Biochemistry laboratories need a bench reader that measures absorbance, fluorescence and luminescence in microplates, and absorbance or fluorescence in a single cuvette. Assays change daily, so users must be able to choose any wavelength without changing parts. Enzyme and cell assays also need the plate kept warm and shaken between readings.

Plates arrive by hand or from a gripper that holds their long sides. The cuvette is used alone, from the instrument's own keys and display. Luminescence must be readable under normal room lighting. Opening any sample door must stop the light source and protect the detectors. The reader stands in a laboratory at 15 to 30 °C, is wiped with 70% ethanol and will have samples spilt on it. It must survive shipping without loose internal motion.

The maker assembles and tests instruments, and can call on the trade's usual suppliers of castings, electronics, extrusions, machined parts, mouldings, optics, pressings, printed parts, rubber, sheet metal and springs.

| Need | Target or limit |
|---|---|
| Volume | 600 a year |
| Bench space, closed or with a plate presented | 650 wide x 450 deep x 250 mm high |
| Mass | 18 kg at most |
| Plates | ANSI/SLAS 1, 127.76 x 85.48 mm; 6 to 384 wells; 14.35 mm high |
| Reading area | every well centre of a 384-well plate, 103.5 x 67.5 mm |
| Plate loading | straight down, clear of the housing; 5 N pressed on the plate |
| Wavelength | 230 to 900 nm, in steps of 1 nm or less |
| Bandwidth | absorbance 5 nm, fluorescence emission 20 nm, at most |
| Plate chamber | up to 50 °C in a 20 °C room |
| Cuvette | 12.5 x 12.5 x 45 mm, beam 8.5 mm above its base; 5 N at most to insert |
| Mains | 100 to 240 V, IEC 60320 C14 inlet, 250 W at most |
| Data | RS-232 |

# The design

**Where the plate travels**

The plate sets the size of this instrument. To bring every well of a 384-well plate over one spot, a 127.76 mm plate must move 103.5 mm, so it sweeps 231 mm one way and 153 mm the other. It must then come right out of the housing to be loaded from above.

I could keep the plate still and move the optics. Two read heads, above and below, would then have to track each other while dragging their fibres. I move the plate and fix both heads.

The drawer could come out at the front: 153 mm of sweep and 86 mm of plate outside leave about 210 mm of the 450 mm depth for optics. That fits, but hands going to the keys would cross the drawer. I send it out to the right, over a low shelf that is part of the housing. The presented carrier ends 283 mm right of centre and the shelf ends at 290 mm, so the open drawer takes no more bench. Keys, display and cuvette port share a 20 degree console, and most of the optics stand behind the chamber.

**Moving it**

Size 12 profile rails carry the stage: two of 118 mm front to back and one of 323 mm for the drawer. With 45.4 mm blocks and stop pins 1 mm beyond each rail end, the travels are 74.6 and 279.6 mm.

Belts would work, but need pulleys and tension inside a warm chamber. I buy motors with their lead screws attached. A 2 mm lead would hold itself, but needs 140 turns for the drawer's stroke; a 12 mm lead needs 23. At 0.12 N·m the ideal thrust is 2π x 0.12 / 0.012 = 63 N. If half is lost, about 30 N remains against an estimated 10 N. The coarse screw can be driven backwards, so an M5 transport screw rises from below through the cross slide and into the carrier.

The carrier is milled from 6061 plate, with a 128.4 x 86.2 mm nest. That gives 0.64 and 0.72 mm of play, which a sprung pusher takes up against two datum walls. Its long sides are cut low for the gripper. A 3 mm adapter raises the plate for top reading.

**Choosing any wavelength**

Filters alone would need hundreds of pieces. Fluorescence needs excitation and emission chosen separately, so there are two monochromators. A plane grating needs mirrors to focus; a concave one does both jobs. I take 1,200 lines a mm, with 80 mm arms 24 degrees apart.

A linear actuator pushes a 30 mm arm, so wavelength follows stroke evenly: 2 x 833 nm x cos 12° / 30 mm = 54 nm per mm. The 19 mm stroke reaches 1,030 nm, and a 0.0127 mm step is 0.69 nm. A wheel of long-pass filters removes the grating's other orders.

Dispersion is at most 833 / 80 = 10.4 nm per mm. Slits of 0.3 mm give 3.1 nm on the excitation side, and 1.5 mm gives 15.6 nm on the emission side. The slits are fixed, so fluorescence excitation also passes through 0.3 mm and loses light. I accept that to avoid a slit changer.

Each box is a gravity die casting in A356, milled where bearings, slits and motors locate. Milling boxes of 128 x 93 x 60 mm from solid, 1,200 a year, would turn most of the metal to chips.

**Keeping two heads in line**

Rails, heads and monochromators need one stable floor. The moulded base would move too much: between rails 288 mm apart, ABS grows about 0.58 mm over 25 K, aluminium 0.17 mm. So a 6 mm aluminium deck carries them. It weighs 2.6 kg; steel of that thickness would take 7.6 kg of the 18 kg.

The lower head is dowelled to the deck and the upper one to the hood, which is itself dowelled to the deck. Bending errors would shift the upper head, so those hood holes are drilled in a jig after bending. Three joints with 3 mm pins in 3.1 mm holes can add up to 0.15 mm. Both heads are the same milled part, with a pocket that aims a pierced mirror and a beam splitter.

**Warm and dark**

The hood is folded from 2 mm aluminium. Floor and roof plates each carry a 30 W foil heater, with insulating spacers and foam behind them. The chamber has about 0.27 m² of surface; at 5 W/m²K and 30 K it loses some 40 W of the 60 W fitted.

A 4 mm foam gasket, squeezed to 2.7 mm, joins hood to drawer port. A sprung flap closes the port, and grommets grip the leads that leave the chamber. Magnets in the flap and cuvette lid work reed sensors, through which the controller is to cut the lamp and detector supplies; that circuit isn't in the model yet and must be designed.

The cuvette holder stands on the hood under the console. It has its own 10 W heater, and a 0.4 mm leaf spring holds the cuvette. A black moulded well makes a closed cup above it, so a spill stays out of the optics. The well has no drain and must be swabbed.

**Shell, power and assembly**

Base and cover are injection moulded in flame-retardant ABS, 4 mm thick with 2 degrees of draft: one moulding brings slope, shelf, posts and seam. Flat parts are laser cut, gaskets die cut. Optics, rails, motors, lamp and detectors are bought.

The loads are 70 W of heaters, 20 W of lamp, 20 W of motors and about 5 W of the rest. One enclosed 150 W, 24 V supply covers them, and sits beneath the deck away from spills.

Monochromators and heads are built first as units. The deck takes the front-to-back rails, then the lower head and the monochromators, then the cross slide and carrier, and then the hood with the upper head. The deck drops into the base, the controller is plugged in from above, and the cover goes on. The drawer port comes last so that it meets its gasket squarely; for service it must come out first.

**Check against the brief**

- **Volume:** the processes suit 600 a year; not costed.
- **Bench space:** met, at 580 x 390 x 218 mm with the lid shut, and no wider with a plate presented.
- **Mass:** to be weighed.
- **Plates:** met for the footprint and height given; 14.35 - 6 = 8.35 mm of the long sides stands clear for a gripper.
- **Reading area:** met, with 2.7 mm to spare at the tightest end.
- **Loading:** not shown yet: with the drawer against its stop the nest clears the port's top rim by 1.8 mm, so the drawer must halt within about 1 mm of that stop. The 0.8 mm left has to take up the moulded cover's scatter; work that out, and lengthen the carrier if it can't. With 5 N at the plate's far end, the carrier's back rail sees 5 N x 104 mm / 128 mm³ = 4 MPa, against 275 MPa at yield, where it is cut down for the gripper. Sag is to be tested.
- **Wavelength:** the drive meets range and step; light at both ends is to be tested.
- **Bandwidth:** to be tested. Defocus is estimated at 3.4 nm; combined with 3.1 nm it gives about 4.6 nm, close to the limit. Emission comes to about 16 nm.
- **Chamber:** 50 °C is to be tested, as the hood's walls are not insulated. The 40 W leaves out heat that the deck carries past the hood; add it up first, and insulate the walls if 60 W falls short.
- **Cuvette:** size and beam height met; insertion is estimated at 1.8 N, to be tested.
- **Mains and data:** inlet, 100 to 240 V supply and socket met; the 150 W supply leaves room under 250 W for its losses.

Light leaks, shaking, running at 15 to 30 °C and the effect of ethanol on the ABS also need tests. Spills can creep under the bezel, which needs a seal. The transport screw takes 40 / 0.8 = 50 turns, a nuisance I accept because it is used only for shipping. It doesn't yet hold the stage still: 5.5 mm holes leave 0.25 mm each way. They must fit closer, and the loose adapter needs packing, before a shipping test.

design.py (build123d, millimetres) builds the pieces and their assembly, and ends with product, the parts list, where each made piece names the folder of its shop programs. Its other words: bodies: what moves as one, the first standing still; joins: how the copies of a body hold; joints: a tree, each at 0 in the pose drawn; stops: copies that meet at the end of a range; couples: gears, screws, belts and cables; followers: pushed along until they touch; springs: their two ends; cables: drawn only; order: each copy with the way it comes from, and how far; show: about six seconds of the product at work; bends: pressed aside as the other moves; carries: the load of its use; yearly: how many are made in a year; spec: the ratings, loads, sizes and flows of such a product. Part 1 of 4:

FILE: design.py
"""Multi-mode microplate reader with a cuvette port."""
import math
from collections import namedtuple
from functools import cache

from build123d import *


ADD, CUT, KEEP = Mode.ADD, Mode.SUBTRACT, Mode.INTERSECT
UP, DOWN, LEFT, RIGHT, FORE, AFT = (0, 0, 1), (0, 0, -1), (-1, 0, 0), (1, 0, 0), (0, -1, 0), (0, 1, 0)
ON_BASE = (Align.CENTER, Align.CENTER, Align.MIN)
PITCH = {3: 0.5, 4: 0.7, 5: 0.8, 9: 1}
CLEAR, PILOT, BLIND, TIGHT = 3.4, 2.3, 8, 0.02  # M3 clearance, pilot of a 2.9 tapping screw, depth of a blind thread, press fit
Bore = namedtuple("Bore", "at along d depth kind")  # kind: drill, ream, tap (all through); flat, seat (bored), blind (tapped); thread (in a bore)


def sin(angle): return math.sin(math.radians(angle))
def cos(angle): return math.cos(math.radians(angle))
def tan(angle): return math.tan(math.radians(angle))
def grid(x, y, dx, dy): return sorted({(x + i * dx / 2, y + j * dy / 2) for i in (-1, 1) for j in (-1, 1)})
def corners(x0, x1, y0, y1): return [(x0, y0), (x1, y0), (x1, y1), (x0, y1)]
def row(middle, pitch, count): return [middle + pitch * (i - (count - 1) / 2) for i in range(count)]
def level(points, z): return [(x, y, z) for x, y in points]
def moved(place, points): return [tuple((place * Pos(p)).position)[:len(p)] for p in points]
def bores(points, along, d, depth, kind="drill"): return [Bore(p, along, d, depth, kind) for p in points]
def facing(point, way): return Location(Plane(point, z_dir=way))
def grown(box, by): return box[0] - by, box[1] + by, box[2] - by, box[3] + by
def centred(size): return -size[0] / 2, size[0] / 2, -size[1] / 2, size[1] / 2


# Housing
WALL, DRAFT, SEAM_Z, CORNER_R, EDGE_R = 4, 2, 70, 7, 3
HALF_WIDTH, HALF_DEPTH = 290, 195
MAIN_RIGHT, MAIN_FRONT, MAIN_BACK, MAIN_TOP = 141, -189, 151, 182
SLOPE, SLOPE_Z, SLOPE_LENGTH = 20, 169.5, 136
HUMP_HALF, HUMP_FRONT, HUMP_TOP = 269, 17, 172
SHELF_TOP, SHELF_BACK, BEAD_LEFT, BEAD_R = 85, 152, -181, 15
RAMP_RIGHT, RAMP_LOW, RAMP_HIGH = 268, 74.5, 84
RIM_Z, RIM_R, PLINTH_Z, PLINTH_HALF, PLINTH_FRONT, PLINTH_BACK = 54, 10, 9, 267, -163, 187
FLOOR_Z = PLINTH_Z + WALL
GROOVE_PITCH, GROOVE_DEPTH = 11.3, 0.8
VENTS, VENT_SIZE, VENT_Z = row(-79, 5.5, 22), (2.8, 36), 32
PRY_NOTCHES, PRY_NOTCH = row(6, 151, 2), (27, 1.5)  # in the seam at the left
FEET, FOOT_D, FOOT_H = grid(0, 12, 496, 276), 20, 4
LABEL_DEPTH, LOGO, BADGE = 0.4, (-273, -198, 104, 125), (-272, -212, 12.5, 23)
COVER_POSTS = level([(-274, -160), (-274, 130)], 150) + level([(276, -175), (276, 130)], SEAM_Z)
LIP_H, LIP_T, INSERT, WASHER = 2.5, 1.8, (5, 8), (4.3, 9, 0.8)
POST_D, POST_HOLLOW, POST_HOLE = 16, 10.5, 5.5  # the M4 screws float by the moulding's scatter
CONSOLE = Pos(0, MAIN_FRONT + (SLOPE_Z - SEAM_Z) * tan(DRAFT), SLOPE_Z) * Rot(SLOPE, 0, 0)

# Bezel, keys and lid: x, up the slope and above it
ARCH_FRONT, ARCH_BACK, ARCH_R, ARCH_H, SKIN, SEAT = 12, 126, 220, 8, 2.5, -1.5
ARCH_MID = (ARCH_FRONT + ARCH_BACK) / 2
BEZEL_LEFT, BEZEL_RIGHT, LID_LEFT, LID_RIGHT = -183.5, 23, 24, 115.5
OVERLAY, OVERLAY_T, OVERLAY_SINK, FILM = (-152, 22.5, 30.5, 105), 0.254, 0.3, 0.5  # 10 mil film
DISPLAY_AT, WINDOW, DISPLAY = (-70, 78), (82, 17), (92, 25, 7.5)
PANE = [v + k * (size / 2 + 3) for v, size in zip(DISPLAY_AT, WINDOW) for k in (-1, 1)]  # the overlay is bonded over its rim
UPPER_ROW, LOWER_ROW = 58, 44
SMALL_KEY, WIDE_KEY, READ_KEY, EMBOSS, KEY_GAP, KEY_TRAVEL = (14, 8), (19, 8), (19, 11.5), 0.3, 1.25, 0.25
KEYS = {(-121.5, UPPER_ROW): WIDE_KEY, **{(x, s): SMALL_KEY for x in (-101, -82.5, -64) for s in (UPPER_ROW, LOWER_ROW)},
        (-43.5, UPPER_ROW): WIDE_KEY, (-19.5, UPPER_ROW): WIDE_KEY, (-43.5, LOWER_ROW): READ_KEY, (4.5, LOWER_ROW): WIDE_KEY}
SWITCH_H, PLUNGER_D = {UPPER_ROW: 11, LOWER_ROW: 10}, 3.5
BOARD_T, PANEL_TOP = 1.6, -3.5
PANEL_OUTLINE = [(-142, 32), (18, 32), (18, 68), (-10, 68), (-10, 96), (-142, 96)]
PANEL_SCREWS = [(-134, 40), (-134, 86), (-73, 36.5), (-20, 42), (11, 61), (-16.5, 86)]
PANEL_PLUG = (-126, 72)
HINGE_S, HINGE_H, KNUCKLE_R, KNUCKLE_W, HINGE_GAP, HINGE_PIN = 122, 2.8, 4, 15.5, 0.3, (3, 20)
BEZEL_SCREWS = [(-166, 47), (-166, 91), (8, 88), (LID_LEFT + 3.5, HINGE_S)]
TAB_W, TAB_H, TAB_BACK, TAB_DEPTH = 31, 5.8, 37, 7
LID_OPEN, LID_HEEL, LID_RIBS = 190, 10, (8, 10)  # the open lid lies on the console's ridge; pitch and count of its ribs
LID_MID, LID_NOTCH = (LID_LEFT + LID_RIGHT) / 2, 5.1
LID_KNUCKLES = [(LID_LEFT + KNUCKLE_W + HINGE_GAP, LID_LEFT + 2 * KNUCKLE_W), (LID_RIGHT - 2 * KNUCKLE_W, LID_RIGHT - KNUCKLE_W - HINGE_GAP)]
PIN_ENDS, EYE_D, LID_PIN_D = [LID_LEFT + 9, LID_RIGHT - 9 - HINGE_PIN[1]], HINGE_PIN[0] + 0.3, HINGE_PIN[0] - 0.05
LID_PIN_ENDS = (PIN_ENDS[0] + HINGE_PIN[1] + 0.3, PIN_ENDS[1] - 0.3)
SKIRT = (58, 30, 98, -6)  # light trap: width, from, to, lower edge
CUVETTE_AT, CUVETTE_OPENING, WELL_SIZE, WELL_T, WELL_FLANGE = (LID_MID, -125), (63, 71), (70, 76), 2, 5
MAGNET, REED, LID_MAGNET_AT, LID_REED_AT = (5, 2), (4, 14, 3), (107, 50, -1), (115, 50, -WALL)  # interlock

# Drawer port: x out of the wall, z from the flap's axis
PORT_Y, PORT_Z, PORT_HALF, PORT_LOW, PORT_HIGH, PORT_DEPTH, PORT_T, PORT_RIM = -75.5, 90, 74.5, -15, 46, 7, 2, 3
MOUTH, MOUTH_Z, SPIGOT, GASKET_T, GASKET_GAP = (120, 33), 20.5, 7, 4, 2.7  # foam gaskets on the hood and the cuvette well, free and squeezed
FLAP_X, FLAP_T, FLAP_HALF, FLAP_TOP, FLAP_NOTCH, FLAP_PIN, FLAP_OPEN = 4.25, 4, 70.7, 42, 63.5, (2, 16), 106.8
PORT_SCREWS, FLAP_HOLE = grid(0, -8.5, 134, 0), (FLAP_PIN[0] + 0.2, PORT_HALF - FLAP_PIN[1] - 0.5)  # diameter and inner end
SUNK_SCREWS, SUNK_HEAD, PORT_INSERT, FLAP_MAGNET_AT = grid(0, 36, 134, 0), 6.72, (4, 4), (66.5, 16)  # behind the flap
COIL_WIRE, COIL_R, COIL_TURNS, COIL_PITCH, COIL_LEG, COIL_Y = 0.5, 2, 11, 0.55, 6, 67.2
PORT = Pos(MAIN_RIGHT - (PORT_Z - SEAM_Z) * tan(DRAFT), PORT_Y, PORT_Z) * Rot(0, -DRAFT, 0)

# Ware: ANSI/SLAS 1 to 4 plate, 12.5 cuvette
PLATE, PLATE_R, FLANGE_H, WELL_PITCH, CUVETTE = (127.76, 85.48, 14.35), 3, 2.41, 9, (12.5, 12.5, 45)

# Deck and XY stage on size 12 profile rails and Tr6x12 lead screws
DECK_Z, DECK_T, RAIL_H, BLOCK_H, BLOCK_L, BLOCK_W, RAIL_PITCH, RAIL_SEAT = 58, 6, 8, 13, 45.4, 27, 25, 3.5
DECK_TOP = DECK_Z + DECK_T
SLIDE_Z = DECK_TOP + BLOCK_H
CARRIER_Z = SLIDE_Z + DECK_T + BLOCK_H
DECK_OUTLINE = [(-262, -181.5), (132, -181.5), (132, 25), (262, 25), (262, 186), (-262, 186)]
DECK_POSTS = [(-240, -100), (-240, 120), (-160, 45), (118, -140), (142, 75), (245, 105)]
FOCUS, SPOT_FACE = (-13, -78, 111), (6.5, 1)
Y_RAIL_X, Y_RAIL_L, Y_BLOCK_Y, Y_RAIL_SCREWS = (-188, 100), 118, 72, (-50, -25, 50)
Y_RAIL_Y = FOCUS[1] + Y_BLOCK_Y
X_RAIL_AT, X_RAIL_L, X_BLOCK_X, X_RAIL_SCREWS = (-40, 93), 323, -112, (-150, -50, 50, 150)
PARK_X, STOP_PIN, RAIL_END = FOCUS[0] + WELL_PITCH / 2, (4, 16), 1  # the stop pins stand clear of the rails' ends
X_TRAVEL, Y_TRAVEL = (length + 2 * RAIL_END - BLOCK_L for length in (X_RAIL_L, Y_RAIL_L))
X_STOPS_APART, Y_STOPS_APART = (travel + BLOCK_L + STOP_PIN[0] for travel in (X_TRAVEL, Y_TRAVEL))
LEAD_D, LEAD, STARTS, LEAD_H, JOURNAL_D, JOURNAL_L = 6, 12, 6, 8, 4, 10
Y_MOTOR_AT, Y_LEAD_L, X_MOTOR_AT, X_LEAD_L = (-150, -80), 125, (-216, 66), 344
MOTOR, MOTOR_HOLES, MOTOR_PILOT, NUT, NUT_HOLES = (35, 28), 26, 22, (20, 26, 10), 17  # NEMA 14
BRACKET_T, BRACKET_HALF, MOTOR_ROOM, EAR_Y, EAR_H, SUPPORT_X, SUPPORT_EAR_H, SUPPORT_HOLES_APART = 8, 18, 22, 26, 8, 124, 4, 18
EAR_END = EAR_Y + 4
MOTOR_WINDOW = (Y_MOTOR_AT[0] - MOTOR_ROOM, Y_MOTOR_AT[0] + MOTOR_ROOM, Y_MOTOR_AT[1] - MOTOR[1] - 2, Y_MOTOR_AT[1] + BRACKET_T + 2)
LIGHT_PAD, LIGHT_PAD_T = grown(MOTOR_WINDOW, 10), 6
SLIDE_OUTLINE = [(-220, 34), (-186, 34), (-186, 53), (128, 53), (128, 104), (-220, 104)]
Y_SENSOR_AT, X_SENSOR_AT = (-126, 58), (-203, 41)
SLIDE, CARRIER = Pos(0, PORT_Y, SLIDE_Z), Pos(PARK_X, PORT_Y, CARRIER_Z)
Y_MOTOR, X_MOTOR = Pos(*Y_MOTOR_AT, DECK_TOP + LEAD_H) * Rot(0, 0, 90), SLIDE * Pos(*X_MOTOR_AT, DECK_T + LEAD_H)
Y_RANGE = [FOCUS[1] - PORT_Y + k * Y_TRAVEL / 2 for k in (-1, 1)]
X_RANGE = [X_RAIL_AT[0] - X_BLOCK_X - PARK_X + k * X_TRAVEL / 2 for k in (-1, 1)]
LOCK, LOCK_AT, LOCK_HOLE = (5, 45), (-127.5, 58.5), 5.5  # transport lock: a captive screw runs up from the deck through cross slide and carrier
LOCK_SPOT, LOCK_Z = moved(CARRIER, [LOCK_AT])[0], FLOOR_Z + LOCK[0]

# Carrier: SBS nest, with a pusher at its front left corner
NEST, OPENING, LEDGE_H, TAIL_H, FRAME_X, FRAME_Y, FRAME_H, LEAD_IN, GRIP_W, MILL_R = (128.4, 86.2), (120, 78), 4, 10, 71, 50, 13, 1, 80, 3.5
TAIL = (X_BLOCK_X - BLOCK_L / 2, X_BLOCK_X + BLOCK_L / 2, X_RAIL_AT[1] + BLOCK_W / 2)  # left, right, back
CARRIER_OUTLINE = [(FRAME_X, -FRAME_Y), (FRAME_X, FRAME_Y), (TAIL[1] + 6, FRAME_Y), (TAIL[1], FRAME_Y + 6), (TAIL[1], TAIL[2]), (TAIL[0], TAIL[2]),
                   (TAIL[0], 0), (-100, -24), (-FRAME_X, -24), (-FRAME_X, -FRAME_Y)]
ADAPTER_T, ADAPTER_WINDOW = 3, (109, 74)
PLATE_AT = ((NEST[0] - PLATE[0]) / 2, (NEST[1] - PLATE[1]) / 2)
PUSHER_ARM, PUSHER_FACE, PIVOT_D, PIVOT_THREAD, TRIGGER_AT, TRIGGER_PIN, PUSHER_TAIL = 40, 3, 4, 3.5, (25, -8), (3, 16), (-15.5, 15.5)
PUSHER = (Pos(NEST[0] / 2 - PLATE[0] + PLATE_R, NEST[1] / 2 - PLATE[1] + PLATE_R, LEDGE_H) * Rot(0, 0, -45)
          * Pos(-PUSHER_ARM, -PLATE_R - PUSHER_FACE))
PIVOT_AT, PUSHER_HOOK = moved(PUSHER, [(0, 0), PUSHER_TAIL])
SPRING_SPAN, SPRING_D, SPRING_WIRE, ANCHOR_D, ANCHOR_THREAD, HOOK_H = 36, 4.5, 0.5, 2, 6, 4.5
PUSHER_ROOM, PUSHER_BACK = [(-106, -56), (-50, -56), (-50, -31), (-72, -31), (-72, -16), (-82, -6), (-82, 16), (-106, 16)], -15.7
CARRIER_HOOK = (PUSHER_HOOK[0] - SPRING_SPAN, PUSHER_HOOK[1])

# Read heads: z from the focus
HEAD, SNOUT, SNOUT_Z, LEAN, EMISSION_Z, EXCITATION_Z, ABSORBANCE_X = (-26, 30, -14, 10, 22, 47), (-11, 21, -7, 7), 16, 10, 29, 40, 14
OPTIC_D, PORT_THREAD, PORT_LENGTH, FIBRE_END, CUBE, SEAT_PLAY, WINDOW_T = 8, 9, 5, 20, 8, 0.05, 1
LENS_D, LENS_RIM, LENS_R, LENS_SEAT, APERTURE = 10, 1.5, 8.7, 18.8, 7.5  # f 19; NA 0.19, where the fibres accept 0.22
HEAD_SCREWS, HEAD_DOWELS, DOWEL, DOWEL_HOLE = [(-22, -9), (25.5, 4)], [(-22, 4), (25.5, -9)], (3, 10), 3.1
CAP, CAP_T, CAP_SCREWS = grown((-21, 10, *HEAD[4:]), -0.2), 6, grid(-5.5, (HEAD[4] + HEAD[5]) / 2, 21, 0)
TOP_HEAD, BOTTOM_HEAD, BEAM = Pos(FOCUS), Pos(FOCUS) * Rot(180, 0, 0), Rot(0, -LEAN, 0)
CUBES_AT = [z / cos(LEAN) for z in (EMISSION_Z, EXCITATION_Z)]  # along the leaning beam
OPTIC_POCKET = grown((-CUBE / 2, CUBE / 2, CUBES_AT[0] - CUBE / 2, CUBES_AT[1] + CUBE / 2), SEAT_PLAY / 2)
POCKET_PLANE = Plane(BEAM * Location(Plane((0, -CUBE / 2, 0), x_dir=LEFT, z_dir=AFT)))
CAP_PORTS = [(-z * tan(LEAN), z) for z in (EMISSION_Z, EXCITATION_Z)]
REFERENCE_PORT, ABSORBANCE_PORT = (CAP_PORTS[1][0], HEAD[2], EXCITATION_Z), (ABSORBANCE_X, 0, HEAD[5])

# Incubator
HOOD, HOOD_T, HOOD_TOP, HOOD_FLANGE, HOOD_GAP, HOOD_RELIEF, FOOT_GAP, STRIP = (-251, 131, -169.5, 70), 2, 133, 13.5, 0.4, 1.5, 2, 3
HOOD_MOUTH, HOOD_MOUTH_Z, GASKET, ROOF_WINDOW = (116, 30), 109.5, (128, 40), grown(SNOUT, 0.6)
HOOD_SCREWS = [(x, y) for x in row(-60, 165, 3) for y in (HOOD[2] - 8.5, HOOD[3] + 8.5)]
HOOD_DOWELS, INSIDE = grid(-60, HOOD[3] + 8.5, 290, 0), grown(HOOD, -HOOD_T)
HEATER, HEATER_T, FOIL, FOIL_T, HEATER_HOLES, PROBE_AT = (196, 170), 3, (168, 160), 0.3, grid(0, 0, 180, 154), (90, -20)
SPACER_H, FLOOR_SPACER_H, ROOF_PAD_T, FLOOR_PAD_T = 3, 7, 2, 6
FLOOR_WINDOWS, ROOF_WINDOWS = [(-28, 32, -18, 16), (-15, 3, -70, 25)], [grown(SNOUT, 2)]  # round the heads and the lower head's leads
FLOOR_HEATER = Pos(*FOCUS[:2], DECK_TOP + FLOOR_SPACER_H)
ROOF_HEATER = Pos(*FOCUS[:2], HOOD_TOP - HOOD_T - SPACER_H) * Rot(180, 0, 0)

# Cuvette holder, beam 8.5 above its floor
HOLDER, POCKET, POCKET_FLOOR, BEAM_H, LEAF_ROOM = (-20, 20, -25, 20, 0, 24), 12.7, 4, 8.5, (9, 12.5)
HOLDER_SCREWS, WELL_SCREWS, LEAF_SCREW, WINDOW_SEAT = grid(0, 0, 28, 28), grid(0, -14, 28, 0), (0, -17.5), 10
LEAF_T, LEAF_W, LEAF_R = 0.4, 8, 1.6
LEAF_PATH = [(-22, HOLDER[5] + LEAF_T / 2), (-10.5, HOLDER[5] + LEAF_T / 2), (-5.7, 11), (-7.5, 7)]
HOLDER_PORTS = [((x, y, POCKET_FLOOR + BEAM_H), way) for x, y, way in ((HOLDER[0], 0, LEFT), (0, HOLDER[3], AFT), (HOLDER[1], 0, RIGHT))]
CUVETTE_HOLDER = Pos(*CUVETTE_AT, HOOD_TOP + SPACER_H)
RIM_H, WELL_GASKET, WELL_GASKET_WEB = -WALL - GASKET_GAP, (80, 91), 5.5
WELL_RIM = Plane(CUVETTE_HOLDER.inverse() * CONSOLE).offset(RIM_H)
WELL_S = (CUVETTE_AT[1] - CONSOLE.position.Y + RIM_H * sin(SLOPE)) / cos(SLOPE)
FLOOR_PAD_WINDOWS = [(-29, 33, -76, 26)]
ROOF_PAD_WINDOWS = [grown(HEAD, 1)] + [grown((x, x, y, y), 4) for x, y in moved(Pos(-FOCUS[0], -FOCUS[1]) * CUVETTE_HOLDER, HOLDER_SCREWS[:2])]

# Monochromator: origin under the grating, exit along x; a sine drive of 19 mm turns 1200 lines a mm to 1030 nm
ARM, DEVIATION, BEAM_Z, SLIT_T, NARROW_SLIT, WIDE_SLIT, SLIT_KEY, KEYWAY_D = 80, 24, 34, 0.2, 0.3, 1.5, 4.3, 2
GRATING_R, GRATING_CHIRP = 79, 4  # its lines crowd by 4 a mm for each mm toward the entrance; defocus is under 3.4 nm from 200 to 1000 nm
BOX_BACK, BOX_NOSE, BOX_SIDES, BOX_H, BOX_FLOOR, BOX_DRAFT, BOX_WALLS, BOX_STOCK = -40, 88, (-46, 47), 60, 5, 1.5, (8, 11, 4), 1.5
BEARING, BEARING_Z, ARM_Z, ARM_T, GRATING, SPINDLE_D, SPINDLE_L, SPINDLE_TIGHT, BOND = (5, 16, 5), 4, 15.5, 6, (6, 18, 25), 8, 17, 0.03, 0.03
SINE_ARM, SINE_PIN, STROKE, ARM_HOOK, ACTUATOR_AT, ACTUATOR_EARS = 30, (4, 20), 19, (0, -20), (26.5, 29), 35
ARM_OUTLINE = [(8, 0), (4.5, SINE_ARM + 4.5), (-4.5, SINE_ARM + 4.5), (-15, 8), (-10.5, -14), (-4.5, ARM_HOOK[1] - 4.5), (4.5, ARM_HOOK[1] - 4.5)]
BACKREST, BACKREST_TOP = moved(Rot(0, 0, DEVIATION / 2), corners(-GRATING[0] - 5, -GRATING[0], -10, 10)), 22
ANVIL = -BOX_BACK - SINE_PIN[0] / 2
WHEEL_Y, WHEEL_X, WHEEL_D, WHEEL_T, FILTER_D, WHEEL_SHAFT, WHEEL_EARS = -16.5, 70, 46, 3, 8, 3, 27
WHEEL_SPOTS = [(-WHEEL_Y * cos(a), -WHEEL_Y * sin(a)) for a in range(0, 360, 72)][:4]  # open, three filters; the fifth place is dark
HUB_D, HUB_L, SHAFT_FLAT, SET_SCREW_L, INDEX_MAGNET, INDEX_Y = 11, 6, 1.2, 4, (3, 3), 2 * WHEEL_Y  # the magnet meets its Hall switch at the open place
BOX_HOOK = (ARM_HOOK[0] + SPRING_SPAN, ARM_HOOK[1])
LID_SCREWS, BOX_SCREWS = [(-36, -36), (-36, 39), (82.5, -36), (82.5, 13)], [(-35, -34), (-35, 37), (82, 0)]
BOX_PORTS = [Rot(0, 0, a) * Pos(ARM, 0, BEAM_Z) * Rot(0, 90, 0) for a in (DEVIATION, 0)]
MONOS = [Pos(186, 140, DECK_TOP) * Rot(0, 0, 180), Pos(-186, 135, DECK_TOP)]  # excitation, emission

# Bought optics and electrics
LAMP_AT, LAMP, DETECTORS_AT, DETECTOR, FLANGE, FLANGE_T = (205, 58), (98, 44, 42), [(-5, 158), (-5, 112)], (60, 26, 22), 9, 2
LAMP_HOLES, DETECTOR_HOLES = (grid(0, 0, unit[0] - 20, unit[1] + FLANGE)[::3] for unit in (LAMP, DETECTOR))
SELECTORS_AT, SELECTOR, UNIT_HOLES, MONITOR_AT = [(85, 30), (-105, 30)], (60, 44, 24), grid(0, 0, 40, 0), (45, 165)
SUPPLY_AT, SUPPLY, SUPPLY_HOLES = (-70, 120), (159, 97, 30), grid(0, 0, 78, 0)  # under the closed deck, behind all that can be wet
FAN_AT, FAN, FAN_HOLES, FAN_HOLE_D = (195, -100), (80, 80, 15), grid(0, 0, 71.5, 71.5)[::3], 4.5
SUPPLY_SCREWS, FAN_SCREWS = moved(Pos(SUPPLY_AT), SUPPLY_HOLES), moved(Pos(FAN_AT), FAN_HOLES)
CONTROLLER_AT, CONTROLLER, CONTROLLER_HOLES, STANDOFF_H = (0, 136), (240, 100), grid(0, 0, 120, 88), 70
STANDOFFS, CONTROLLER_Z = moved(Pos(CONTROLLER_AT), CONTROLLER_HOLES), DECK_TOP + STANDOFF_H
BOARD_RESTS, REST = grid(*CONTROLLER_AT, 226, 44), (10, STANDOFF_H - BOX_H - HOOD_T)  # they back the board's ends while plugs are pushed in
REAR_Z, REAR_PANEL, REAR_T, REAR_FLANGE, REAR_WINDOW, REAR_SCREWS = 34, (144, 40), 1.5, 10, (-42, 56, -16.5, 16.5), grid(0, 0, 130, 0)
INLET_X, INLET, SERIAL_X, SERIAL, SERIAL_HOLES, STUD_X = 28, (47.5, 27.5), -22, (19, 10.5), 25, -52  # IEC 60320 C14, D-sub 9
ROCKER_X, LUG_T, LUG_L, STUD_L, TOOTHED_T, EARTH_NUT_H = 14, 0.8, 14, 16, 0.5, 3.2
# In the inlet's switch a sprung plunger rides up the contact blade and, past the knife edge, tips it onto its other end
ROCKER_THROW, ROCKER_HALF, ROCKER_STOP, STEM_D, STEM_L = 24, 8, 4, 5, 10
CLICK_D, CLICK_WIRE, CLICK_FREE, CLICK_FITTED, CLICK_RATE, CLICK_SEAT = 3, 0.4, 12, 8, 1.5, -2.5
NOSE_R, NOSE_AT, NOSE_TRAVEL, BLADE, BLADE_TILT = 1, 11, 1, (6, 15, 0.6), 12
KNIFE_Z = (NOSE_AT * cos(ROCKER_THROW / 2 + BLADE_TILT) + NOSE_R + BLADE[2]) / cos(BLADE_TILT)
LUG_SEAT = REAR_T + TOOTHED_T + LUG_T + EARTH_NUT_H  # the inlet's earth lies under a nut of its own, the others over it
MOTORS = ("y motor", "x motor", "wavelength 2", "filter 2", "filter 1", "wavelength 1")
SOCKETS = {  # on the controller, about its middle
    "supply": (109, -12), "fan": (110, -30), "lamp": (110, 12), "serial": (110, 36),
    **{name: (x, -42) for name, x in zip(MOTORS + ("heater 1", "heater 2", "heater 3"), row(-36, 24, 6) + [48, 72, 88])},
    **{f"diode {k + 1}": (x, 44) for k, x in enumerate(row(-92, 10, 5))},
    **{name: (x, 44) for name, x in {"detector 1": -48, "detector 2": -33, "chamber": -20, "panel": -5, "selector 1": 12, "selector 2": 27,
                                     "lid": 40, "flap": 50, "home 1": 71, "home 2": 83}.items()},
    **{name: (x, 33) for name, x in zip(("index 1", "index 2", "zero 1", "zero 2"), row(65, 12, 4))}}
REAR = Pos(180, PLINTH_BACK - WALL - (RIM_Z - REAR_Z) * tan(DRAFT), REAR_Z) * Rot(90 - DRAFT, 0, 0)
ROCKER, STEM = REAR * Pos(INLET_X + ROCKER_X, 0), Rot(ROCKER_THROW / 2, 0, 0)
DECK_CABLES, DECK_GROMMET, HOOD_CABLE, HOOD_GROMMET, BOND_AT = [(50, 125), (-220, -135), (-19, -138)], 32, (-40, 20), 12, (145, 40)
SEAL_D, SEAL_CIRCLE, MOTOR_LEADS, HEAD_LEADS = 25, 6.5, (2.5, 2.5, 2, 2), (3, 3, 2.6, 2, 2)  # light-tight seals grip each lead that leaves the chamber

# Holes of the machined pieces
SLIDE_SCREWS = [p for x in Y_RAIL_X for p in grid(x, Y_BLOCK_Y, 20, 20)] + grid(Y_MOTOR_AT[0], Y_BLOCK_Y, NUT_HOLES, 0)
SLIDE_HOLES = (bores(level(SLIDE_SCREWS, DECK_T), DOWN, CLEAR, DECK_T) + bores(level(SLIDE_SCREWS, DECK_T), DOWN, *SPOT_FACE, "flat")
               + bores(level([(X_RAIL_AT[0] + x, X_RAIL_AT[1]) for x in X_RAIL_SCREWS] + [X_SENSOR_AT] + grid(SUPPORT_X, X_MOTOR_AT[1], 0, SUPPORT_HOLES_APART)
                             + grid(X_MOTOR_AT[0] + BRACKET_T / 2, X_MOTOR_AT[1], 0, 2 * EAR_Y), DECK_T), DOWN, 3, DECK_T, "tap")
               + bores(level(grid(*X_RAIL_AT, X_STOPS_APART, 0), DECK_T), DOWN, STOP_PIN[0] - TIGHT, DECK_T, "ream")
               + bores([(LOCK_SPOT[0], LOCK_AT[1], DECK_T)], DOWN, LOCK_HOLE, DECK_T))
UNDER_DECK = moved(BOTTOM_HEAD, HEAD_SCREWS) + [p for m in MONOS for p in moved(m, BOX_SCREWS)]
UNIT_SCREWS = moved(Pos(LAMP_AT), LAMP_HOLES) + [p for at in DETECTORS_AT for p in moved(Pos(at), DETECTOR_HOLES)]
Y_STOPS = [p for x in Y_RAIL_X for p in grid(x, Y_RAIL_Y, 0, Y_STOPS_APART)]
DECK_HOLES = [hole for at, d, kind in (
    (UNDER_DECK + moved(FLOOR_HEATER, HEATER_HOLES), CLEAR, "drill"), (moved(BOTTOM_HEAD, HEAD_DOWELS), DOWEL_HOLE, "drill"),
    ([(x, Y_RAIL_Y + y) for x in Y_RAIL_X for y in Y_RAIL_SCREWS] + HOOD_SCREWS + UNIT_SCREWS + STANDOFFS + [Y_SENSOR_AT, BOND_AT]
     + grid(Y_MOTOR_AT[0], Y_MOTOR_AT[1] + BRACKET_T / 2, 2 * EAR_Y, 0), 3, "tap"),
    (DECK_POSTS, 4, "tap"), ([LOCK_SPOT], LOCK[0], "tap"), ([MONITOR_AT], PORT_THREAD, "tap"),
    (Y_STOPS, STOP_PIN[0] - TIGHT, "ream"), (HOOD_DOWELS, DOWEL[0] - TIGHT, "ream")) for hole in bores(level(at, DECK_T), DOWN, d, DECK_T, kind)]
UNDER_SELECTORS, UNDER_HOLDER = [p for at in SELECTORS_AT for p in moved(Pos(at), UNIT_HOLES)], moved(CUVETTE_HOLDER, HOLDER_SCREWS)
HOOD_CUTS = [(p, CLEAR) for p in UNDER_SELECTORS + UNDER_HOLDER + moved(ROOF_HEATER, HEATER_HOLES)] + [(HOOD_CABLE, HOOD_GROMMET)]
HOOD_HOLES = [hole for at, z, d in (  # drilled in one jig after bending: they put the top head over the bottom one
    (HOOD_DOWELS, DECK_TOP, DOWEL_HOLE), (moved(TOP_HEAD, HEAD_DOWELS), HOOD_TOP - HOOD_T, DOWEL_HOLE), (moved(TOP_HEAD, HEAD_SCREWS), HOOD_TOP - HOOD_T, CLEAR))
    for hole in bores(level(at, z), UP, d, HOOD_T)]
ROOF_PLATE_HOLES = bores(level(HEATER_HOLES, HEATER_T), DOWN, 3, HEATER_T, "tap")
FLOOR_PLATE_HOLES = ROOF_PLATE_HOLES + bores([(*PROBE_AT, HEATER_T)], DOWN, 4, HEATER_T, "tap")
CARRIER_SCREWS = grid(X_BLOCK_X, X_RAIL_AT[1], 20, 20) + grid(X_BLOCK_X, X_MOTOR_AT[1], 0, NUT_HOLES)
CARRIER_HOLES = (bores(level(CARRIER_SCREWS, TAIL_H), DOWN, CLEAR, TAIL_H) + bores(level(CARRIER_SCREWS, TAIL_H), DOWN, *SPOT_FACE, "flat")
                 + bores(level([CARRIER_HOOK], TAIL_H), DOWN, 3, TAIL_H, "tap") + bores(level([PIVOT_AT], LEDGE_H), DOWN, 3, LEDGE_H, "tap")
                 + bores([(*LOCK_AT, TAIL_H)], DOWN, LOCK_HOLE, TAIL_H) + bores([(-54, 47, FRAME_H)], DOWN, 2.5, 1, "flat"))  # the dimple marks A1
PUSHER_T = TAIL_H - LEDGE_H
PUSHER_HOLES = (bores([(0, 0, PUSHER_T)], DOWN, PIVOT_D + 0.1, PUSHER_T, "ream") + bores(level([PUSHER_TAIL], PUSHER_T), DOWN, 3, PUSHER_T, "tap")
                + bores(level([TRIGGER_AT], PUSHER_T), DOWN, TRIGGER_PIN[0] - 0.05, PUSHER_T, "ream"))
MOTOR_SCREWS = [(BRACKET_T, y, z) for y, z in grid(0, 0, MOTOR_HOLES, MOTOR_HOLES)]
EAR_SCREWS = level(grid(BRACKET_T / 2, 0, 0, 2 * EAR_Y), EAR_H - LEAD_H)
BRACKET_HOLES = bores(MOTOR_SCREWS, LEFT, CLEAR, BRACKET_T) + bores(EAR_SCREWS, DOWN, CLEAR, EAR_H)
SUPPORT_SCREWS = level(grid(0, 0, 0, SUPPORT_HOLES_APART), SUPPORT_EAR_H)
SUPPORT_HOLES = bores([(BRACKET_T / 2, 0, LEAD_H)], LEFT, JOURNAL_D + 0.2, BRACKET_T) + bores(SUPPORT_SCREWS, DOWN, CLEAR, SUPPORT_EAR_H)
HEAD_HOLES = (bores([ABSORBANCE_PORT], DOWN, OPTIC_D, HEAD[5] - SNOUT_Z) + bores([ABSORBANCE_PORT], DOWN, PORT_THREAD, PORT_LENGTH + 2, "thread")
              + bores([(ABSORBANCE_X, 0, SNOUT_Z)], UP, LENS_D + SEAT_PLAY, WINDOW_T, "flat")
              + [Bore(REFERENCE_PORT, AFT, *size) for size in ((OPTIC_D, 8.5, "flat"), (4, 11, "drill"), (PORT_THREAD, PORT_LENGTH + 2, "thread"))]
              + bores(moved(POCKET_PLANE.location, level(corners(*grown(OPTIC_POCKET, -0.6)), HEAD[3] + CUBE / 2)), FORE, 3, HEAD[3] + CUBE / 2, "flat")
              + bores([(x, HEAD[3], z) for x, z in CAP_SCREWS], FORE, 3, BLIND, "blind") + bores(level(HEAD_DOWELS, HEAD[5]), DOWN, DOWEL[0] - TIGHT, HEAD[5] - HEAD[4], "ream")
              + bores(level(HEAD_SCREWS, HEAD[5]), DOWN, 3, BLIND, "blind") + bores(level(HEAD_SCREWS, HEAD[4]), UP, 3, BLIND, "blind"))
LENS_HOLES = [Bore(*moved(BEAM, [(0, 0, SNOUT_Z - 1), UP]), d, end - SNOUT_Z + 1, kind)
              for d, end, kind in ((LENS_D + SEAT_PLAY, LENS_SEAT, "flat"), (APERTURE, CUBES_AT[0] - CUBE / 2 + 1, "drill"))]
CAP_HOLES = bores(level(CAP_PORTS, CAP_T), DOWN, PORT_THREAD, CAP_T, "tap") + bores(level(CAP_SCREWS, CAP_T), DOWN, CLEAR, CAP_T)
HOLDER_HOLES = (bores(level(grid(0, 0, POCKET - 1, POCKET - 1), HOLDER[5]), DOWN, 4, HOLDER[5] - POCKET_FLOOR, "flat")
                + bores(level(WELL_SCREWS + [LEAF_SCREW], HOLDER[5]), DOWN, 3, BLIND, "blind") + bores(level(HOLDER_SCREWS, 0), UP, 3, BLIND, "blind")
                + [Bore(p, tuple(-Vector(way)), *size) for p, way in HOLDER_PORTS
                   for size in ((OPTIC_D, WINDOW_SEAT, "flat"), (4, 15, "drill"), (PORT_THREAD, PORT_LENGTH + 2, "thread"))])
ARM_HOLES = (bores([(0, 0, ARM_T)], DOWN, SPINDLE_D, ARM_T, "ream") + bores([(0, SINE_ARM, ARM_T)], DOWN, SINE_PIN[0] - TIGHT, ARM_T, "ream")
             + bores(level([ARM_HOOK], ARM_T), DOWN, 3, ARM_T, "tap"))
ACTUATOR_SCREWS = [(BOX_BACK, y, z) for y, z in grid(*ACTUATOR_AT, 0, ACTUATOR_EARS)]
WHEEL_SCREWS = [(BOX_NOSE, y, z) for y, z in grid(WHEEL_Y, BEAM_Z, 0, WHEEL_EARS)]
BOX_HOLES = (bores([(0, 0, BEARING_Z + 2 * BEARING[2])], DOWN, 13, BEARING_Z + 2 * BEARING[2])
             + bores([(0, 0, BEARING_Z + 2 * BEARING[2])], DOWN, BEARING[1] + BOND, 2 * BEARING[2], "seat")
             + bores(level(LID_SCREWS, BOX_H) + level([BOX_HOOK], ARM_Z + ARM_T), DOWN, 3, BLIND, "blind") + bores(level(BOX_SCREWS, 0), UP, 3, BLIND, "blind")
             + bores([(BOX_BACK, *ACTUATOR_AT)], RIGHT, 13, 10) + bores(ACTUATOR_SCREWS, RIGHT, 3, 10, "tap")
             + bores([(BOX_NOSE, WHEEL_Y, BEAM_Z)], LEFT, 8, 13) + bores(WHEEL_SCREWS, LEFT, 3, 13, "tap") + bores([(BOX_NOSE, INDEX_Y, BEAM_Z)], LEFT, 4, 13, "tap")
             + [Bore((BOX_NOSE * cos(a), BOX_NOSE * sin(a), BEAM_Z), (-cos(a), -sin(a), 0), *size) for a in (DEVIATION, 0)
                for size in ((4, 14, "drill"), (OPTIC_D, BOX_NOSE - ARM, "flat"), (PORT_THREAD, 6, "thread"))])
KEYWAYS = [Bore((BOX_NOSE * cos(a), BOX_NOSE * sin(a), BEAM_Z + SLIT_KEY), (-cos(a), -sin(a), 0), KEYWAY_D, BOX_NOSE - ARM, "flat") for a in (DEVIATION, 0)]
WHEEL_HOLES = (bores(level(WHEEL_SPOTS, WHEEL_T), DOWN, FILTER_D + 0.1, WHEEL_T) + bores([(WHEEL_Y, 0, WHEEL_T)], DOWN, INDEX_MAGNET[0] + 0.1, WHEEL_T)
               + bores([(0, HUB_D / 2, -HUB_L / 2)], FORE, 3, HUB_D / 2, "tap"))
COVER_HOLES = (bores(moved(CONSOLE, level(BEZEL_SCREWS, SEAT)), (0, sin(SLOPE), -cos(SLOPE)), CLEAR, WALL + SEAT)
               + bores(moved(PORT, [(-WALL - 0.1, *p) for p in PORT_SCREWS + SUNK_SCREWS]), (cos(DRAFT), 0, sin(DRAFT)), PORT_INSERT[0], WALL + 0.2))

# Tapped holes of bought units
BLOCK_HOLES = bores(level(grid(0, 0, 20, 20), BLOCK_H), DOWN, 3, 3.5, "tap")
NUT_BORES = bores(level(grid(0, 0, 0, NUT_HOLES), NUT[2] / 2), DOWN, 3, NUT[2], "tap")
MOTOR_BORES = bores([(0, y, z) for _, y, z in MOTOR_SCREWS], LEFT, 3, 4.5, "tap")
UNIT_BORES, STANDOFF_BORES = bores(level(UNIT_HOLES, 0), UP, 3, BLIND, "tap"), bores([(0, 0, STANDOFF_H)], DOWN, 3, BLIND, "tap")
SUPPLY_BORES, SERIAL_BORES = bores(level(SUPPLY_HOLES, 0), UP, 3, 3, "blind"), bores(level(grid(0, 0, SERIAL_HOLES, 0), 0), UP, 3, 5, "tap")


# Features that many pieces share; each works on the part that is being built
def block(x0, x1, y0, y1, z0, z1, mode=ADD, r=0, taper=0, plane=Plane.XY):
    """A rectangle drawn at z0 and extruded to z1."""
    with BuildSketch(plane.offset(z0)) as plan:
        with Locations(((x0 + x1) / 2, (y0 + y1) / 2)):
            RectangleRounded(x1 - x0, y1 - y0, r) if r else Rectangle(x1 - x0, y1 - y0)
    extrude(plan.sketch, z1 - z0, taper=taper, mode=mode)


def pad(size, z0, z1, mode=ADD, at=(0, 0), **shape):
    block(at[0] - size[0] / 2, at[0] + size[0] / 2, at[1] - size[1] / 2, at[1] + size[1] / 2, z0, z1, mode, **shape)


def pillar(d, z0, z1, mode=ADD, at=((0, 0),), top=None, plane=Plane.XY):
    with Locations(*[plane.location * Pos(x, y, z0) for x, y in at]):
        Cone(d / 2, top / 2, z1 - z0, align=ON_BASE, mode=mode) if top else Cylinder(d / 2, z1 - z0, align=ON_BASE, mode=mode)


def prism(outline, z0, z1, mode=ADD, r=0, taper=0, plane=Plane.XY):
    with BuildSketch(plane.offset(z0)) as plan:
        Polygon(*outline, align=None)
        if r:
            fillet(plan.vertices(), r)
    extrude(plan.sketch, z1 - z0, dir=plane.z_dir, taper=taper, mode=mode)


def drill(holes):
    for d, depth, kind in dict.fromkeys(h[2:] for h in holes):
        with Locations(*[facing(h.at, h.along) for h in holes if h[2:] == (d, depth, kind)]):
            Cylinder(d / 2, depth, align=ON_BASE, mode=CUT)
            if kind == "blind":
                Cylinder((d - PITCH[d]) / 2, depth + 2.5, align=ON_BASE, mode=CUT)


def strip(path, t, r):
    """The section of a bent sheet of thickness t and inner radius r about its middle line."""
    with BuildSketch() as section:
        with BuildLine():
            FilletPolyline(*path, radius=r + t / 2)
        trace(line_width=t)
    return section.sketch


# Housing
def hull(outline, x0, x1, inset, radii):
    """A drafted body between x0 and x1 from its side view above the seam; inset gives the room inside."""
    foot = [(outline[-1][0] + 10 * tan(DRAFT), SEAM_Z - 10), (outline[0][0] - 10 * tan(DRAFT), SEAM_Z - 10)]
    with BuildPart() as body:
        with BuildSketch(Plane.YZ) as side:
            Polygon(*(outline[1:-1] + foot)[::-1], align=None)
            if inset:
                offset(amount=-inset, kind=Kind.INTERSECTION)
            for corner, r in zip(outline[1:-1], radii):
                fillet(side.vertices().sort_by_distance(corner)[0], abs(r - inset) if r < 0 else max(r - inset, 2))
        extrude(amount=HALF_WIDTH + 10, both=True)
        for x, way in ((x0 + inset, -1), (x1 - inset, 1)):
            split(bisect_by=Plane((x, 0, SEAM_Z), z_dir=(-way * cos(DRAFT), 0, -sin(DRAFT))))
            flank = body.faces().sort_by(Axis.X)[0 if way < 0 else -1]
            fillet([e for e in flank.edges() if e.center().Z > SEAM_Z - 5], 1 if inset else EDGE_R)
        split(bisect_by=Plane.XY.offset(SEAM_Z))
    return body.part


def flat_top(y0, y1, top):
    lean = (top - SEAM_Z) * tan(DRAFT)
    return [(y0, SEAM_Z), (y0 + lean, top), (y1 - lean, top), (y1, SEAM_Z)]


def shelf(top, inset, r):
    """The low shelf, which runs out as a bead along the front."""
    with BuildPart() as body:
        block(*grown((BEAD_LEFT, HALF_WIDTH + 40, -HALF_DEPTH, SHELF_BACK), -inset), SEAM_Z, top - inset, r=BEAD_R - inset, taper=DRAFT)
        fillet(body.faces().sort_by(Axis.Z)[-1].edges(), r - inset)
        split(bisect_by=Plane((HALF_WIDTH - inset, 0, SEAM_Z), z_dir=(-cos(DRAFT), 0, -sin(DRAFT))))
        fillet([e for e in body.faces().sort_by(Axis.X)[-1].edges() if e.center().Z > SEAM_Z + 1], 1 if inset else EDGE_R)
    return body.part


@cache
def cover_body(inset):
    peak = moved(CONSOLE, [(0, SLOPE_LENGTH, 0)])[0][1:]
    main = ([(MAIN_FRONT, SEAM_Z), (CONSOLE.position.Y, SLOPE_Z), peak, (peak[0] + (peak[1] - MAIN_TOP) * tan(SLOPE), MAIN_TOP)]
            + flat_top(MAIN_FRONT, MAIN_BACK, MAIN_TOP)[2:])
    fall = math.degrees(math.atan2(RAMP_HIGH - RAMP_LOW, RAMP_RIGHT - MAIN_RIGHT))
    with BuildPart() as body:
        add(shelf(SHELF_TOP, inset, CORNER_R))
        ramp = Plane(Pos(MAIN_RIGHT, PORT_Y, RAMP_LOW - inset) * Rot(0, -fall, 0))
        block(-WALL - 2, RAMP_RIGHT - MAIN_RIGHT + inset, -PORT_HALF - 1 - inset, PORT_HALF + 1 + inset, 0, 16, CUT, taper=-8, plane=ramp)
        add(hull(main, -HALF_WIDTH, MAIN_RIGHT, inset, (CORNER_R, 5, -1.5, CORNER_R)))
        add(hull(flat_top(HUMP_FRONT, HALF_DEPTH, HUMP_TOP), -HUMP_HALF, HUMP_HALF, inset, (CORNER_R, CORNER_R)))
    return body.part


def rebate(width):
    """The outline of the room at the seam, grown by width."""
    edges = [e if e.geom_type == GeomType.LINE else Edge.make_three_point_arc(e @ 0, e @ 0.5, e @ 1) for e in cover_body(WALL).faces().sort_by(Axis.Z)[0].edges()]
    return offset(Face(Wire(edges)), width, kind=Kind.INTERSECTION, mode=Mode.PRIVATE)


def sunk(outline, depth):
    """Cuts an outline on the console's slope, along the mould's pull."""
    with BuildSketch(Plane(CONSOLE).offset(-depth)) as plan:
        Polygon(*outline, align=None)
    extrude(plan.sketch, 20, dir=UP, mode=CUT)


def fixed_knuckle(x0, x1):
    """Round on top, and drafted in front to the cover's pull."""
    with BuildPart() as knuckle:
        with BuildSketch(Plane.YZ.offset(x0)) as side:
            top = HINGE_H + KNUCKLE_R
            toe = HINGE_S - KNUCKLE_R / cos(SLOPE + DRAFT) - (HINGE_H - SEAT) * tan(SLOPE + DRAFT)
            Polygon((toe, SEAT), (HINGE_S + KNUCKLE_R, SEAT), (HINGE_S + KNUCKLE_R - 0.2, top), (toe + (top - SEAT) * tan(SLOPE + DRAFT), top), align=None)
            fillet(side.vertices().group_by(Axis.Y)[-1].sort_by(Axis.X)[0], KNUCKLE_R)
            fillet(side.vertices().group_by(Axis.Y)[-1].sort_by(Axis.X)[-1], KNUCKLE_R - 0.3)
        extrude(amount=x1 - x0)
        draft(knuckle.faces().filter_by(Axis.X), Plane.XY.offset(SEAT), 1)
    return knuckle.part


def pin_hole(x0, x1, d):
    with BuildPart() as hole:
        pillar(d, x0, x1, at=[(HINGE_S, HINGE_H)], plane=Plane.YZ)
    return hole.part


@cache
def cover_outside():
    with BuildPart() as cover:
        add(cover_body(0))
        with Locations(*[(x, MAIN_BACK, HUMP_TOP - GROOVE_DEPTH) for x in row(0, GROOVE_PITCH, 45)]):
            Box(2, HALF_DEPTH - MAIN_BACK, 2, align=(Align.CENTER, Align.MIN, Align.MIN), mode=CUT)
        for label in (LOGO, BADGE):
            sunk(corners(*label), LABEL_DEPTH)
        sunk(corners(BEZEL_LEFT - 0.5, LID_RIGHT + 0.5, ARCH_FRONT - 1, ARCH_BACK + 0.4), -SEAT)
        add(CONSOLE * fixed_knuckle(LID_RIGHT - KNUCKLE_W, LID_RIGHT))
    return cover.part

def port_window(reach):
    """The drawer's window, from inside the wall out to reach."""
    with BuildPart() as window:
        pad((MOUTH[0] + 2 * PORT_T + 0.8, MOUTH[1] + 2 * PORT_T + 0.8), -WALL - 0.2, reach, at=(0, MOUTH_Z), r=2, taper=-DRAFT - 1, plane=Plane.YZ)
    return PORT * window.part


def make_cover(drilled=True):
    with BuildPart() as cover:
        add(cover_outside())
        add(cover_body(WALL), mode=CUT)
        extrude(rebate(LIP_T + 0.5), LIP_H + 0.5, dir=UP, mode=CUT)
        for y in PRY_NOTCHES:
            pad((2 * WALL, PRY_NOTCH[0]), SEAM_Z, SEAM_Z + PRY_NOTCH[1], CUT, at=(-HALF_WIDTH, y), taper=DRAFT)
        for x, y, z in COVER_POSTS:
            ceiling = min(SLOPE_Z + (y - CONSOLE.position.Y) * tan(SLOPE), MAIN_TOP) - WALL if x < 0 else SHELF_TOP - WALL
            pillar(10, z, ceiling + 2, at=[(x, y)], top=10.8)
            pillar(4.4, z, ceiling - 1, CUT, [(x, y)], top=3.8)
            pillar(INSERT[0], z, z + INSERT[1] + 0.5, CUT, [(x, y)])
        with BuildSketch(Plane(CONSOLE).offset(-WALL - 1)) as opening:
            Polygon(*PANEL_OUTLINE, align=None)
            offset(amount=3, kind=Kind.INTERSECTION)
        with BuildSketch(Plane.XY.offset(SLOPE_Z - 10)):
            project(opening.sketch)
            with Locations(CUVETTE_AT):
                RectangleRounded(*CUVETTE_OPENING, 3)
        extrude(amount=50, taper=1, mode=CUT)
        add(port_window(2), mode=CUT)
        add(CONSOLE * pin_hole(LID_RIGHT - KNUCKLE_W - 1, LID_RIGHT + 1, EYE_D), mode=CUT)
        if drilled:
            drill(COVER_HOLES)
    return cover.part


@cache
def base_body(inset):
    top = 2 * SEAM_Z - RIM_Z
    with BuildPart() as rim:
        add(shelf(top, inset, RIM_R))
        add(hull(flat_top(MAIN_FRONT, MAIN_BACK, top + inset / 5), -HALF_WIDTH, MAIN_RIGHT, inset, (RIM_R, RIM_R)))
        add(hull(flat_top(HUMP_FRONT, HALF_DEPTH, top + inset / 10), -HUMP_HALF, HUMP_HALF, inset, (CORNER_R, CORNER_R)))
        mirror(about=Plane.XY.offset(SEAM_Z), mode=Mode.REPLACE)
    with BuildPart() as plinth:
        block(*grown((-PLINTH_HALF, PLINTH_HALF, PLINTH_FRONT, PLINTH_BACK), 6 * tan(DRAFT) - inset), RIM_Z + 6, PLINTH_Z + inset, r=3 if inset else 4, taper=DRAFT)
        fillet(plinth.faces().sort_by(Axis.Z)[0].edges(), 1 if inset else 2)
        add(rim.part)
    return plinth.part


def plinth_face(turn):
    """A plane on one drafted side of the plinth: x along it, y up from the rim, z outward."""
    origin = {0: (0, PLINTH_FRONT), 90: (PLINTH_HALF, 0), -90: (-PLINTH_HALF, 0)}[turn]
    return Pos(*origin, RIM_Z) * Rot(0, 0, turn) * Rot(90 + DRAFT, 0, 0)


def plinth_grooves():
    with BuildPart() as groove:
        prism([(-2, -0.5), (2, -0.5), (1, GROOVE_DEPTH), (-1, GROOVE_DEPTH)], 2, RIM_Z, plane=Plane.XZ)
    sides = row((PLINTH_FRONT + PLINTH_BACK) / 2, GROOVE_PITCH, 30)
    spots = [(0, x) for x in row(0, GROOVE_PITCH, 46)] + [(90, y) for y in sides] + [(-90, -y) for y in sides if not VENTS[0] - 4 < y < VENTS[-1] + 4]
    return [plinth_face(turn) * Pos(u, 0) * Rot(0, 180, 0) * groove.part for turn, u in spots]


@cache
def base_outside():
    with BuildPart() as base:
        add(base_body(0))
        pillar(FOOT_D + 2, FOOT_H, PLINTH_Z, at=FEET, top=FOOT_D + 3)
        pillar(SPOT_FACE[0] + 0.2, PLINTH_Z, PLINTH_Z + SPOT_FACE[1], CUT, SUPPLY_SCREWS, top=SPOT_FACE[0])
    return base.part


def base_posts(): return [(x, y, PLINTH_Z, DECK_Z) for x, y in DECK_POSTS] + [(x, y, RIM_Z, z) for x, y, z in COVER_POSTS]


def post_hollows():
    """The hollow of each screw post, open from below."""
    with BuildPart() as hollows:
        for x, y, z0, z1 in base_posts():
            pillar(POST_HOLLOW + (z1 - z0) / 28, z0, z1 - WALL, at=[(x, y)], top=POST_HOLLOW)
    return hollows.part


def vent_slots(reach):
    with BuildPart() as slots:
        with BuildSketch(Plane.YZ.offset(-PLINTH_HALF + WALL + 3)):
            with Locations(*[(y, VENT_Z) for y in VENTS]):
                Rectangle(*VENT_SIZE)
        extrude(amount=-reach, taper=-1)
    return slots.part


def rear_window(reach):
    with BuildPart() as window:
        block(*REAR_WINDOW, 0, -reach, r=2, taper=-DRAFT - 1, plane=Plane(REAR))
        pillar(CLEAR + 0.2, -REAR.position.Y - reach, -REAR.position.Y + 1, at=[(x, z) for x, _, z in moved(REAR, level(REAR_SCREWS, -WALL / 2))], plane=Plane.XZ)
    return window.part


def make_base():
    with BuildPart() as base:
        add(base_outside())
        add(base_body(WALL), mode=CUT)
        extrude(rebate(LIP_T) - rebate(0.1), LIP_H, dir=UP)
        for x, y, z0, z1 in base_posts():
            pillar(POST_D + (z1 - z0) / 26, z0 + WALL - 1, z1, at=[(x, y)], top=POST_D)
            pillar(POST_HOLE, z1 - WALL, z1, CUT, [(x, y)], top=POST_HOLE + 0.1)
        add(post_hollows(), mode=CUT)
        pillar(FOOT_D - 6, FOOT_H + WALL, FLOOR_Z, CUT, FEET, top=FOOT_D - 5)
        for d, at in ((CLEAR, SUPPLY_SCREWS), (FAN_HOLE_D, FAN_SCREWS), (LOCK[0] + 1, [LOCK_SPOT])):
            pillar(d, PLINTH_Z, FLOOR_Z, CUT, at, top=d + 0.2)
        with BuildSketch(Plane.XY.offset(PLINTH_Z)):  # fan grille
            for u in row(0, 8, 9):
                with Locations((FAN_AT[0] + u, FAN_AT[1])):
                    SlotOverall(2 * round(math.sqrt(38 ** 2 - u ** 2)), 4.5, rotation=90)
        extrude(amount=WALL, taper=-DRAFT, mode=CUT)
        add([vent_slots(WALL + 5), rear_window(WALL + 2), *plinth_grooves()], mode=CUT)
    return base.part


# Bezel, keypad and cuvette lid
def arch(sink=0):
    with BuildPart() as drum:
        with Locations((0, ARCH_MID, ARCH_H - ARCH_R)):
            Cylinder(ARCH_R - sink, 2 * HALF_WIDTH, rotation=(0, 90, 0))
    return drum.part


def arched(box, sink=0, taper=DRAFT):
    with BuildPart() as body:
        block(*box, SEAT, ARCH_H + 1, taper=taper)
        add(arch(sink), mode=KEEP)
    return body.part


def face_openings():
    with BuildSketch() as openings:
        for at, (w, h) in KEYS.items():
            with Locations(at):
                RectangleRounded(w + 2 * KEY_GAP, h + 2 * KEY_GAP, 1.3)
        with Locations(DISPLAY_AT):
            RectangleRounded(WINDOW[0] + 1, WINDOW[1] + 1, 1)
    return openings.sketch


def film(box, sink, t, r=0):
    """A layer that lies on the arch, sink under its face."""
    with BuildPart() as layer:
        block(*box, 0, ARCH_H + 2, r=r)
        add(arch(sink - t), mode=KEEP)
        add(arch(sink), mode=CUT)
    return layer.part


@cache
def bezel_outside():
    with BuildPart() as bezel:
        add(arched((BEZEL_LEFT, BEZEL_RIGHT, ARCH_FRONT, ARCH_BACK)))
        add(film((OVERLAY[0] - 0.3, BEZEL_RIGHT + 1, OVERLAY[2] - 0.3, OVERLAY[3] + 0.3), OVERLAY_SINK, 1), mode=CUT)
        add(film(grown(PANE, 0.3), OVERLAY_SINK + FILM, 1, r=1), mode=CUT)
        add(fixed_knuckle(BEZEL_RIGHT - 0.5, LID_LEFT + KNUCKLE_W))
    return bezel.part


def make_bezel():
    with BuildPart() as room:
        add(arched((BEZEL_LEFT + SKIN, BEZEL_RIGHT - SKIN, ARCH_FRONT + 4, ARCH_BACK - 4), SKIN))
        pillar(6, SEAT, ARCH_H, CUT, PANEL_SCREWS + BEZEL_SCREWS, top=6.4)
    with BuildPart() as bezel:
        add(bezel_outside())
        add(room.part, mode=CUT)
        pillar(6, PANEL_TOP, SEAT, at=PANEL_SCREWS)
        pillar(PILOT, PANEL_TOP, PANEL_TOP + 7.2, CUT, PANEL_SCREWS, top=PILOT - 0.15)
        pillar(PILOT, SEAT, SEAT + 6.2, CUT, BEZEL_SCREWS, top=PILOT - 0.15)
        extrude(face_openings().moved(Pos(0, 0, 3)), ARCH_H - 2, taper=1, mode=CUT)
        add(pin_hole(PIN_ENDS[0] - 1, LID_LEFT + KNUCKLE_W + 1, EYE_D), mode=CUT)
    return bezel.part


def keypad_relief(lift, box=OVERLAY):
    """All that lies under the overlay, or with lift under its face: the arch and the embossed keys."""
    with BuildPart() as relief:
        block(*box, -WALL, ARCH_H + 1, r=1)
        add(arch(OVERLAY_SINK - lift), mode=KEEP)
        for (x, s), size in KEYS.items():
            lean = math.degrees(math.asin((ARCH_MID - s) / ARCH_R))
            top = Plane(Pos(x, ARCH_MID, ARCH_H - ARCH_R) * Rot(lean, 0, 0)).offset(ARCH_R - OVERLAY_SINK + lift + EMBOSS)
            pad([v - 1 + lift for v in size], 0, -2 * EMBOSS, r=0.8 + lift / 2, taper=-45, plane=top)
    return relief.part


def make_overlay():  # one closed film; each key flexes over an opening in the bezel
    with BuildPart() as overlay:
        add(keypad_relief(OVERLAY_T))
        add(keypad_relief(0, grown(OVERLAY, 1)), mode=CUT)
        pad(WINDOW, 0, ARCH_H + 1, CUT, at=DISPLAY_AT, r=1)
    return overlay.part


def make_display_pane(): return film(PANE, OVERLAY_SINK + FILM, FILM, r=1)


def make_badge():
    with BuildPart() as badge:
        block(*grown(BADGE, -0.3), -LABEL_DEPTH, FILM - LABEL_DEPTH, r=1)
    return badge.part
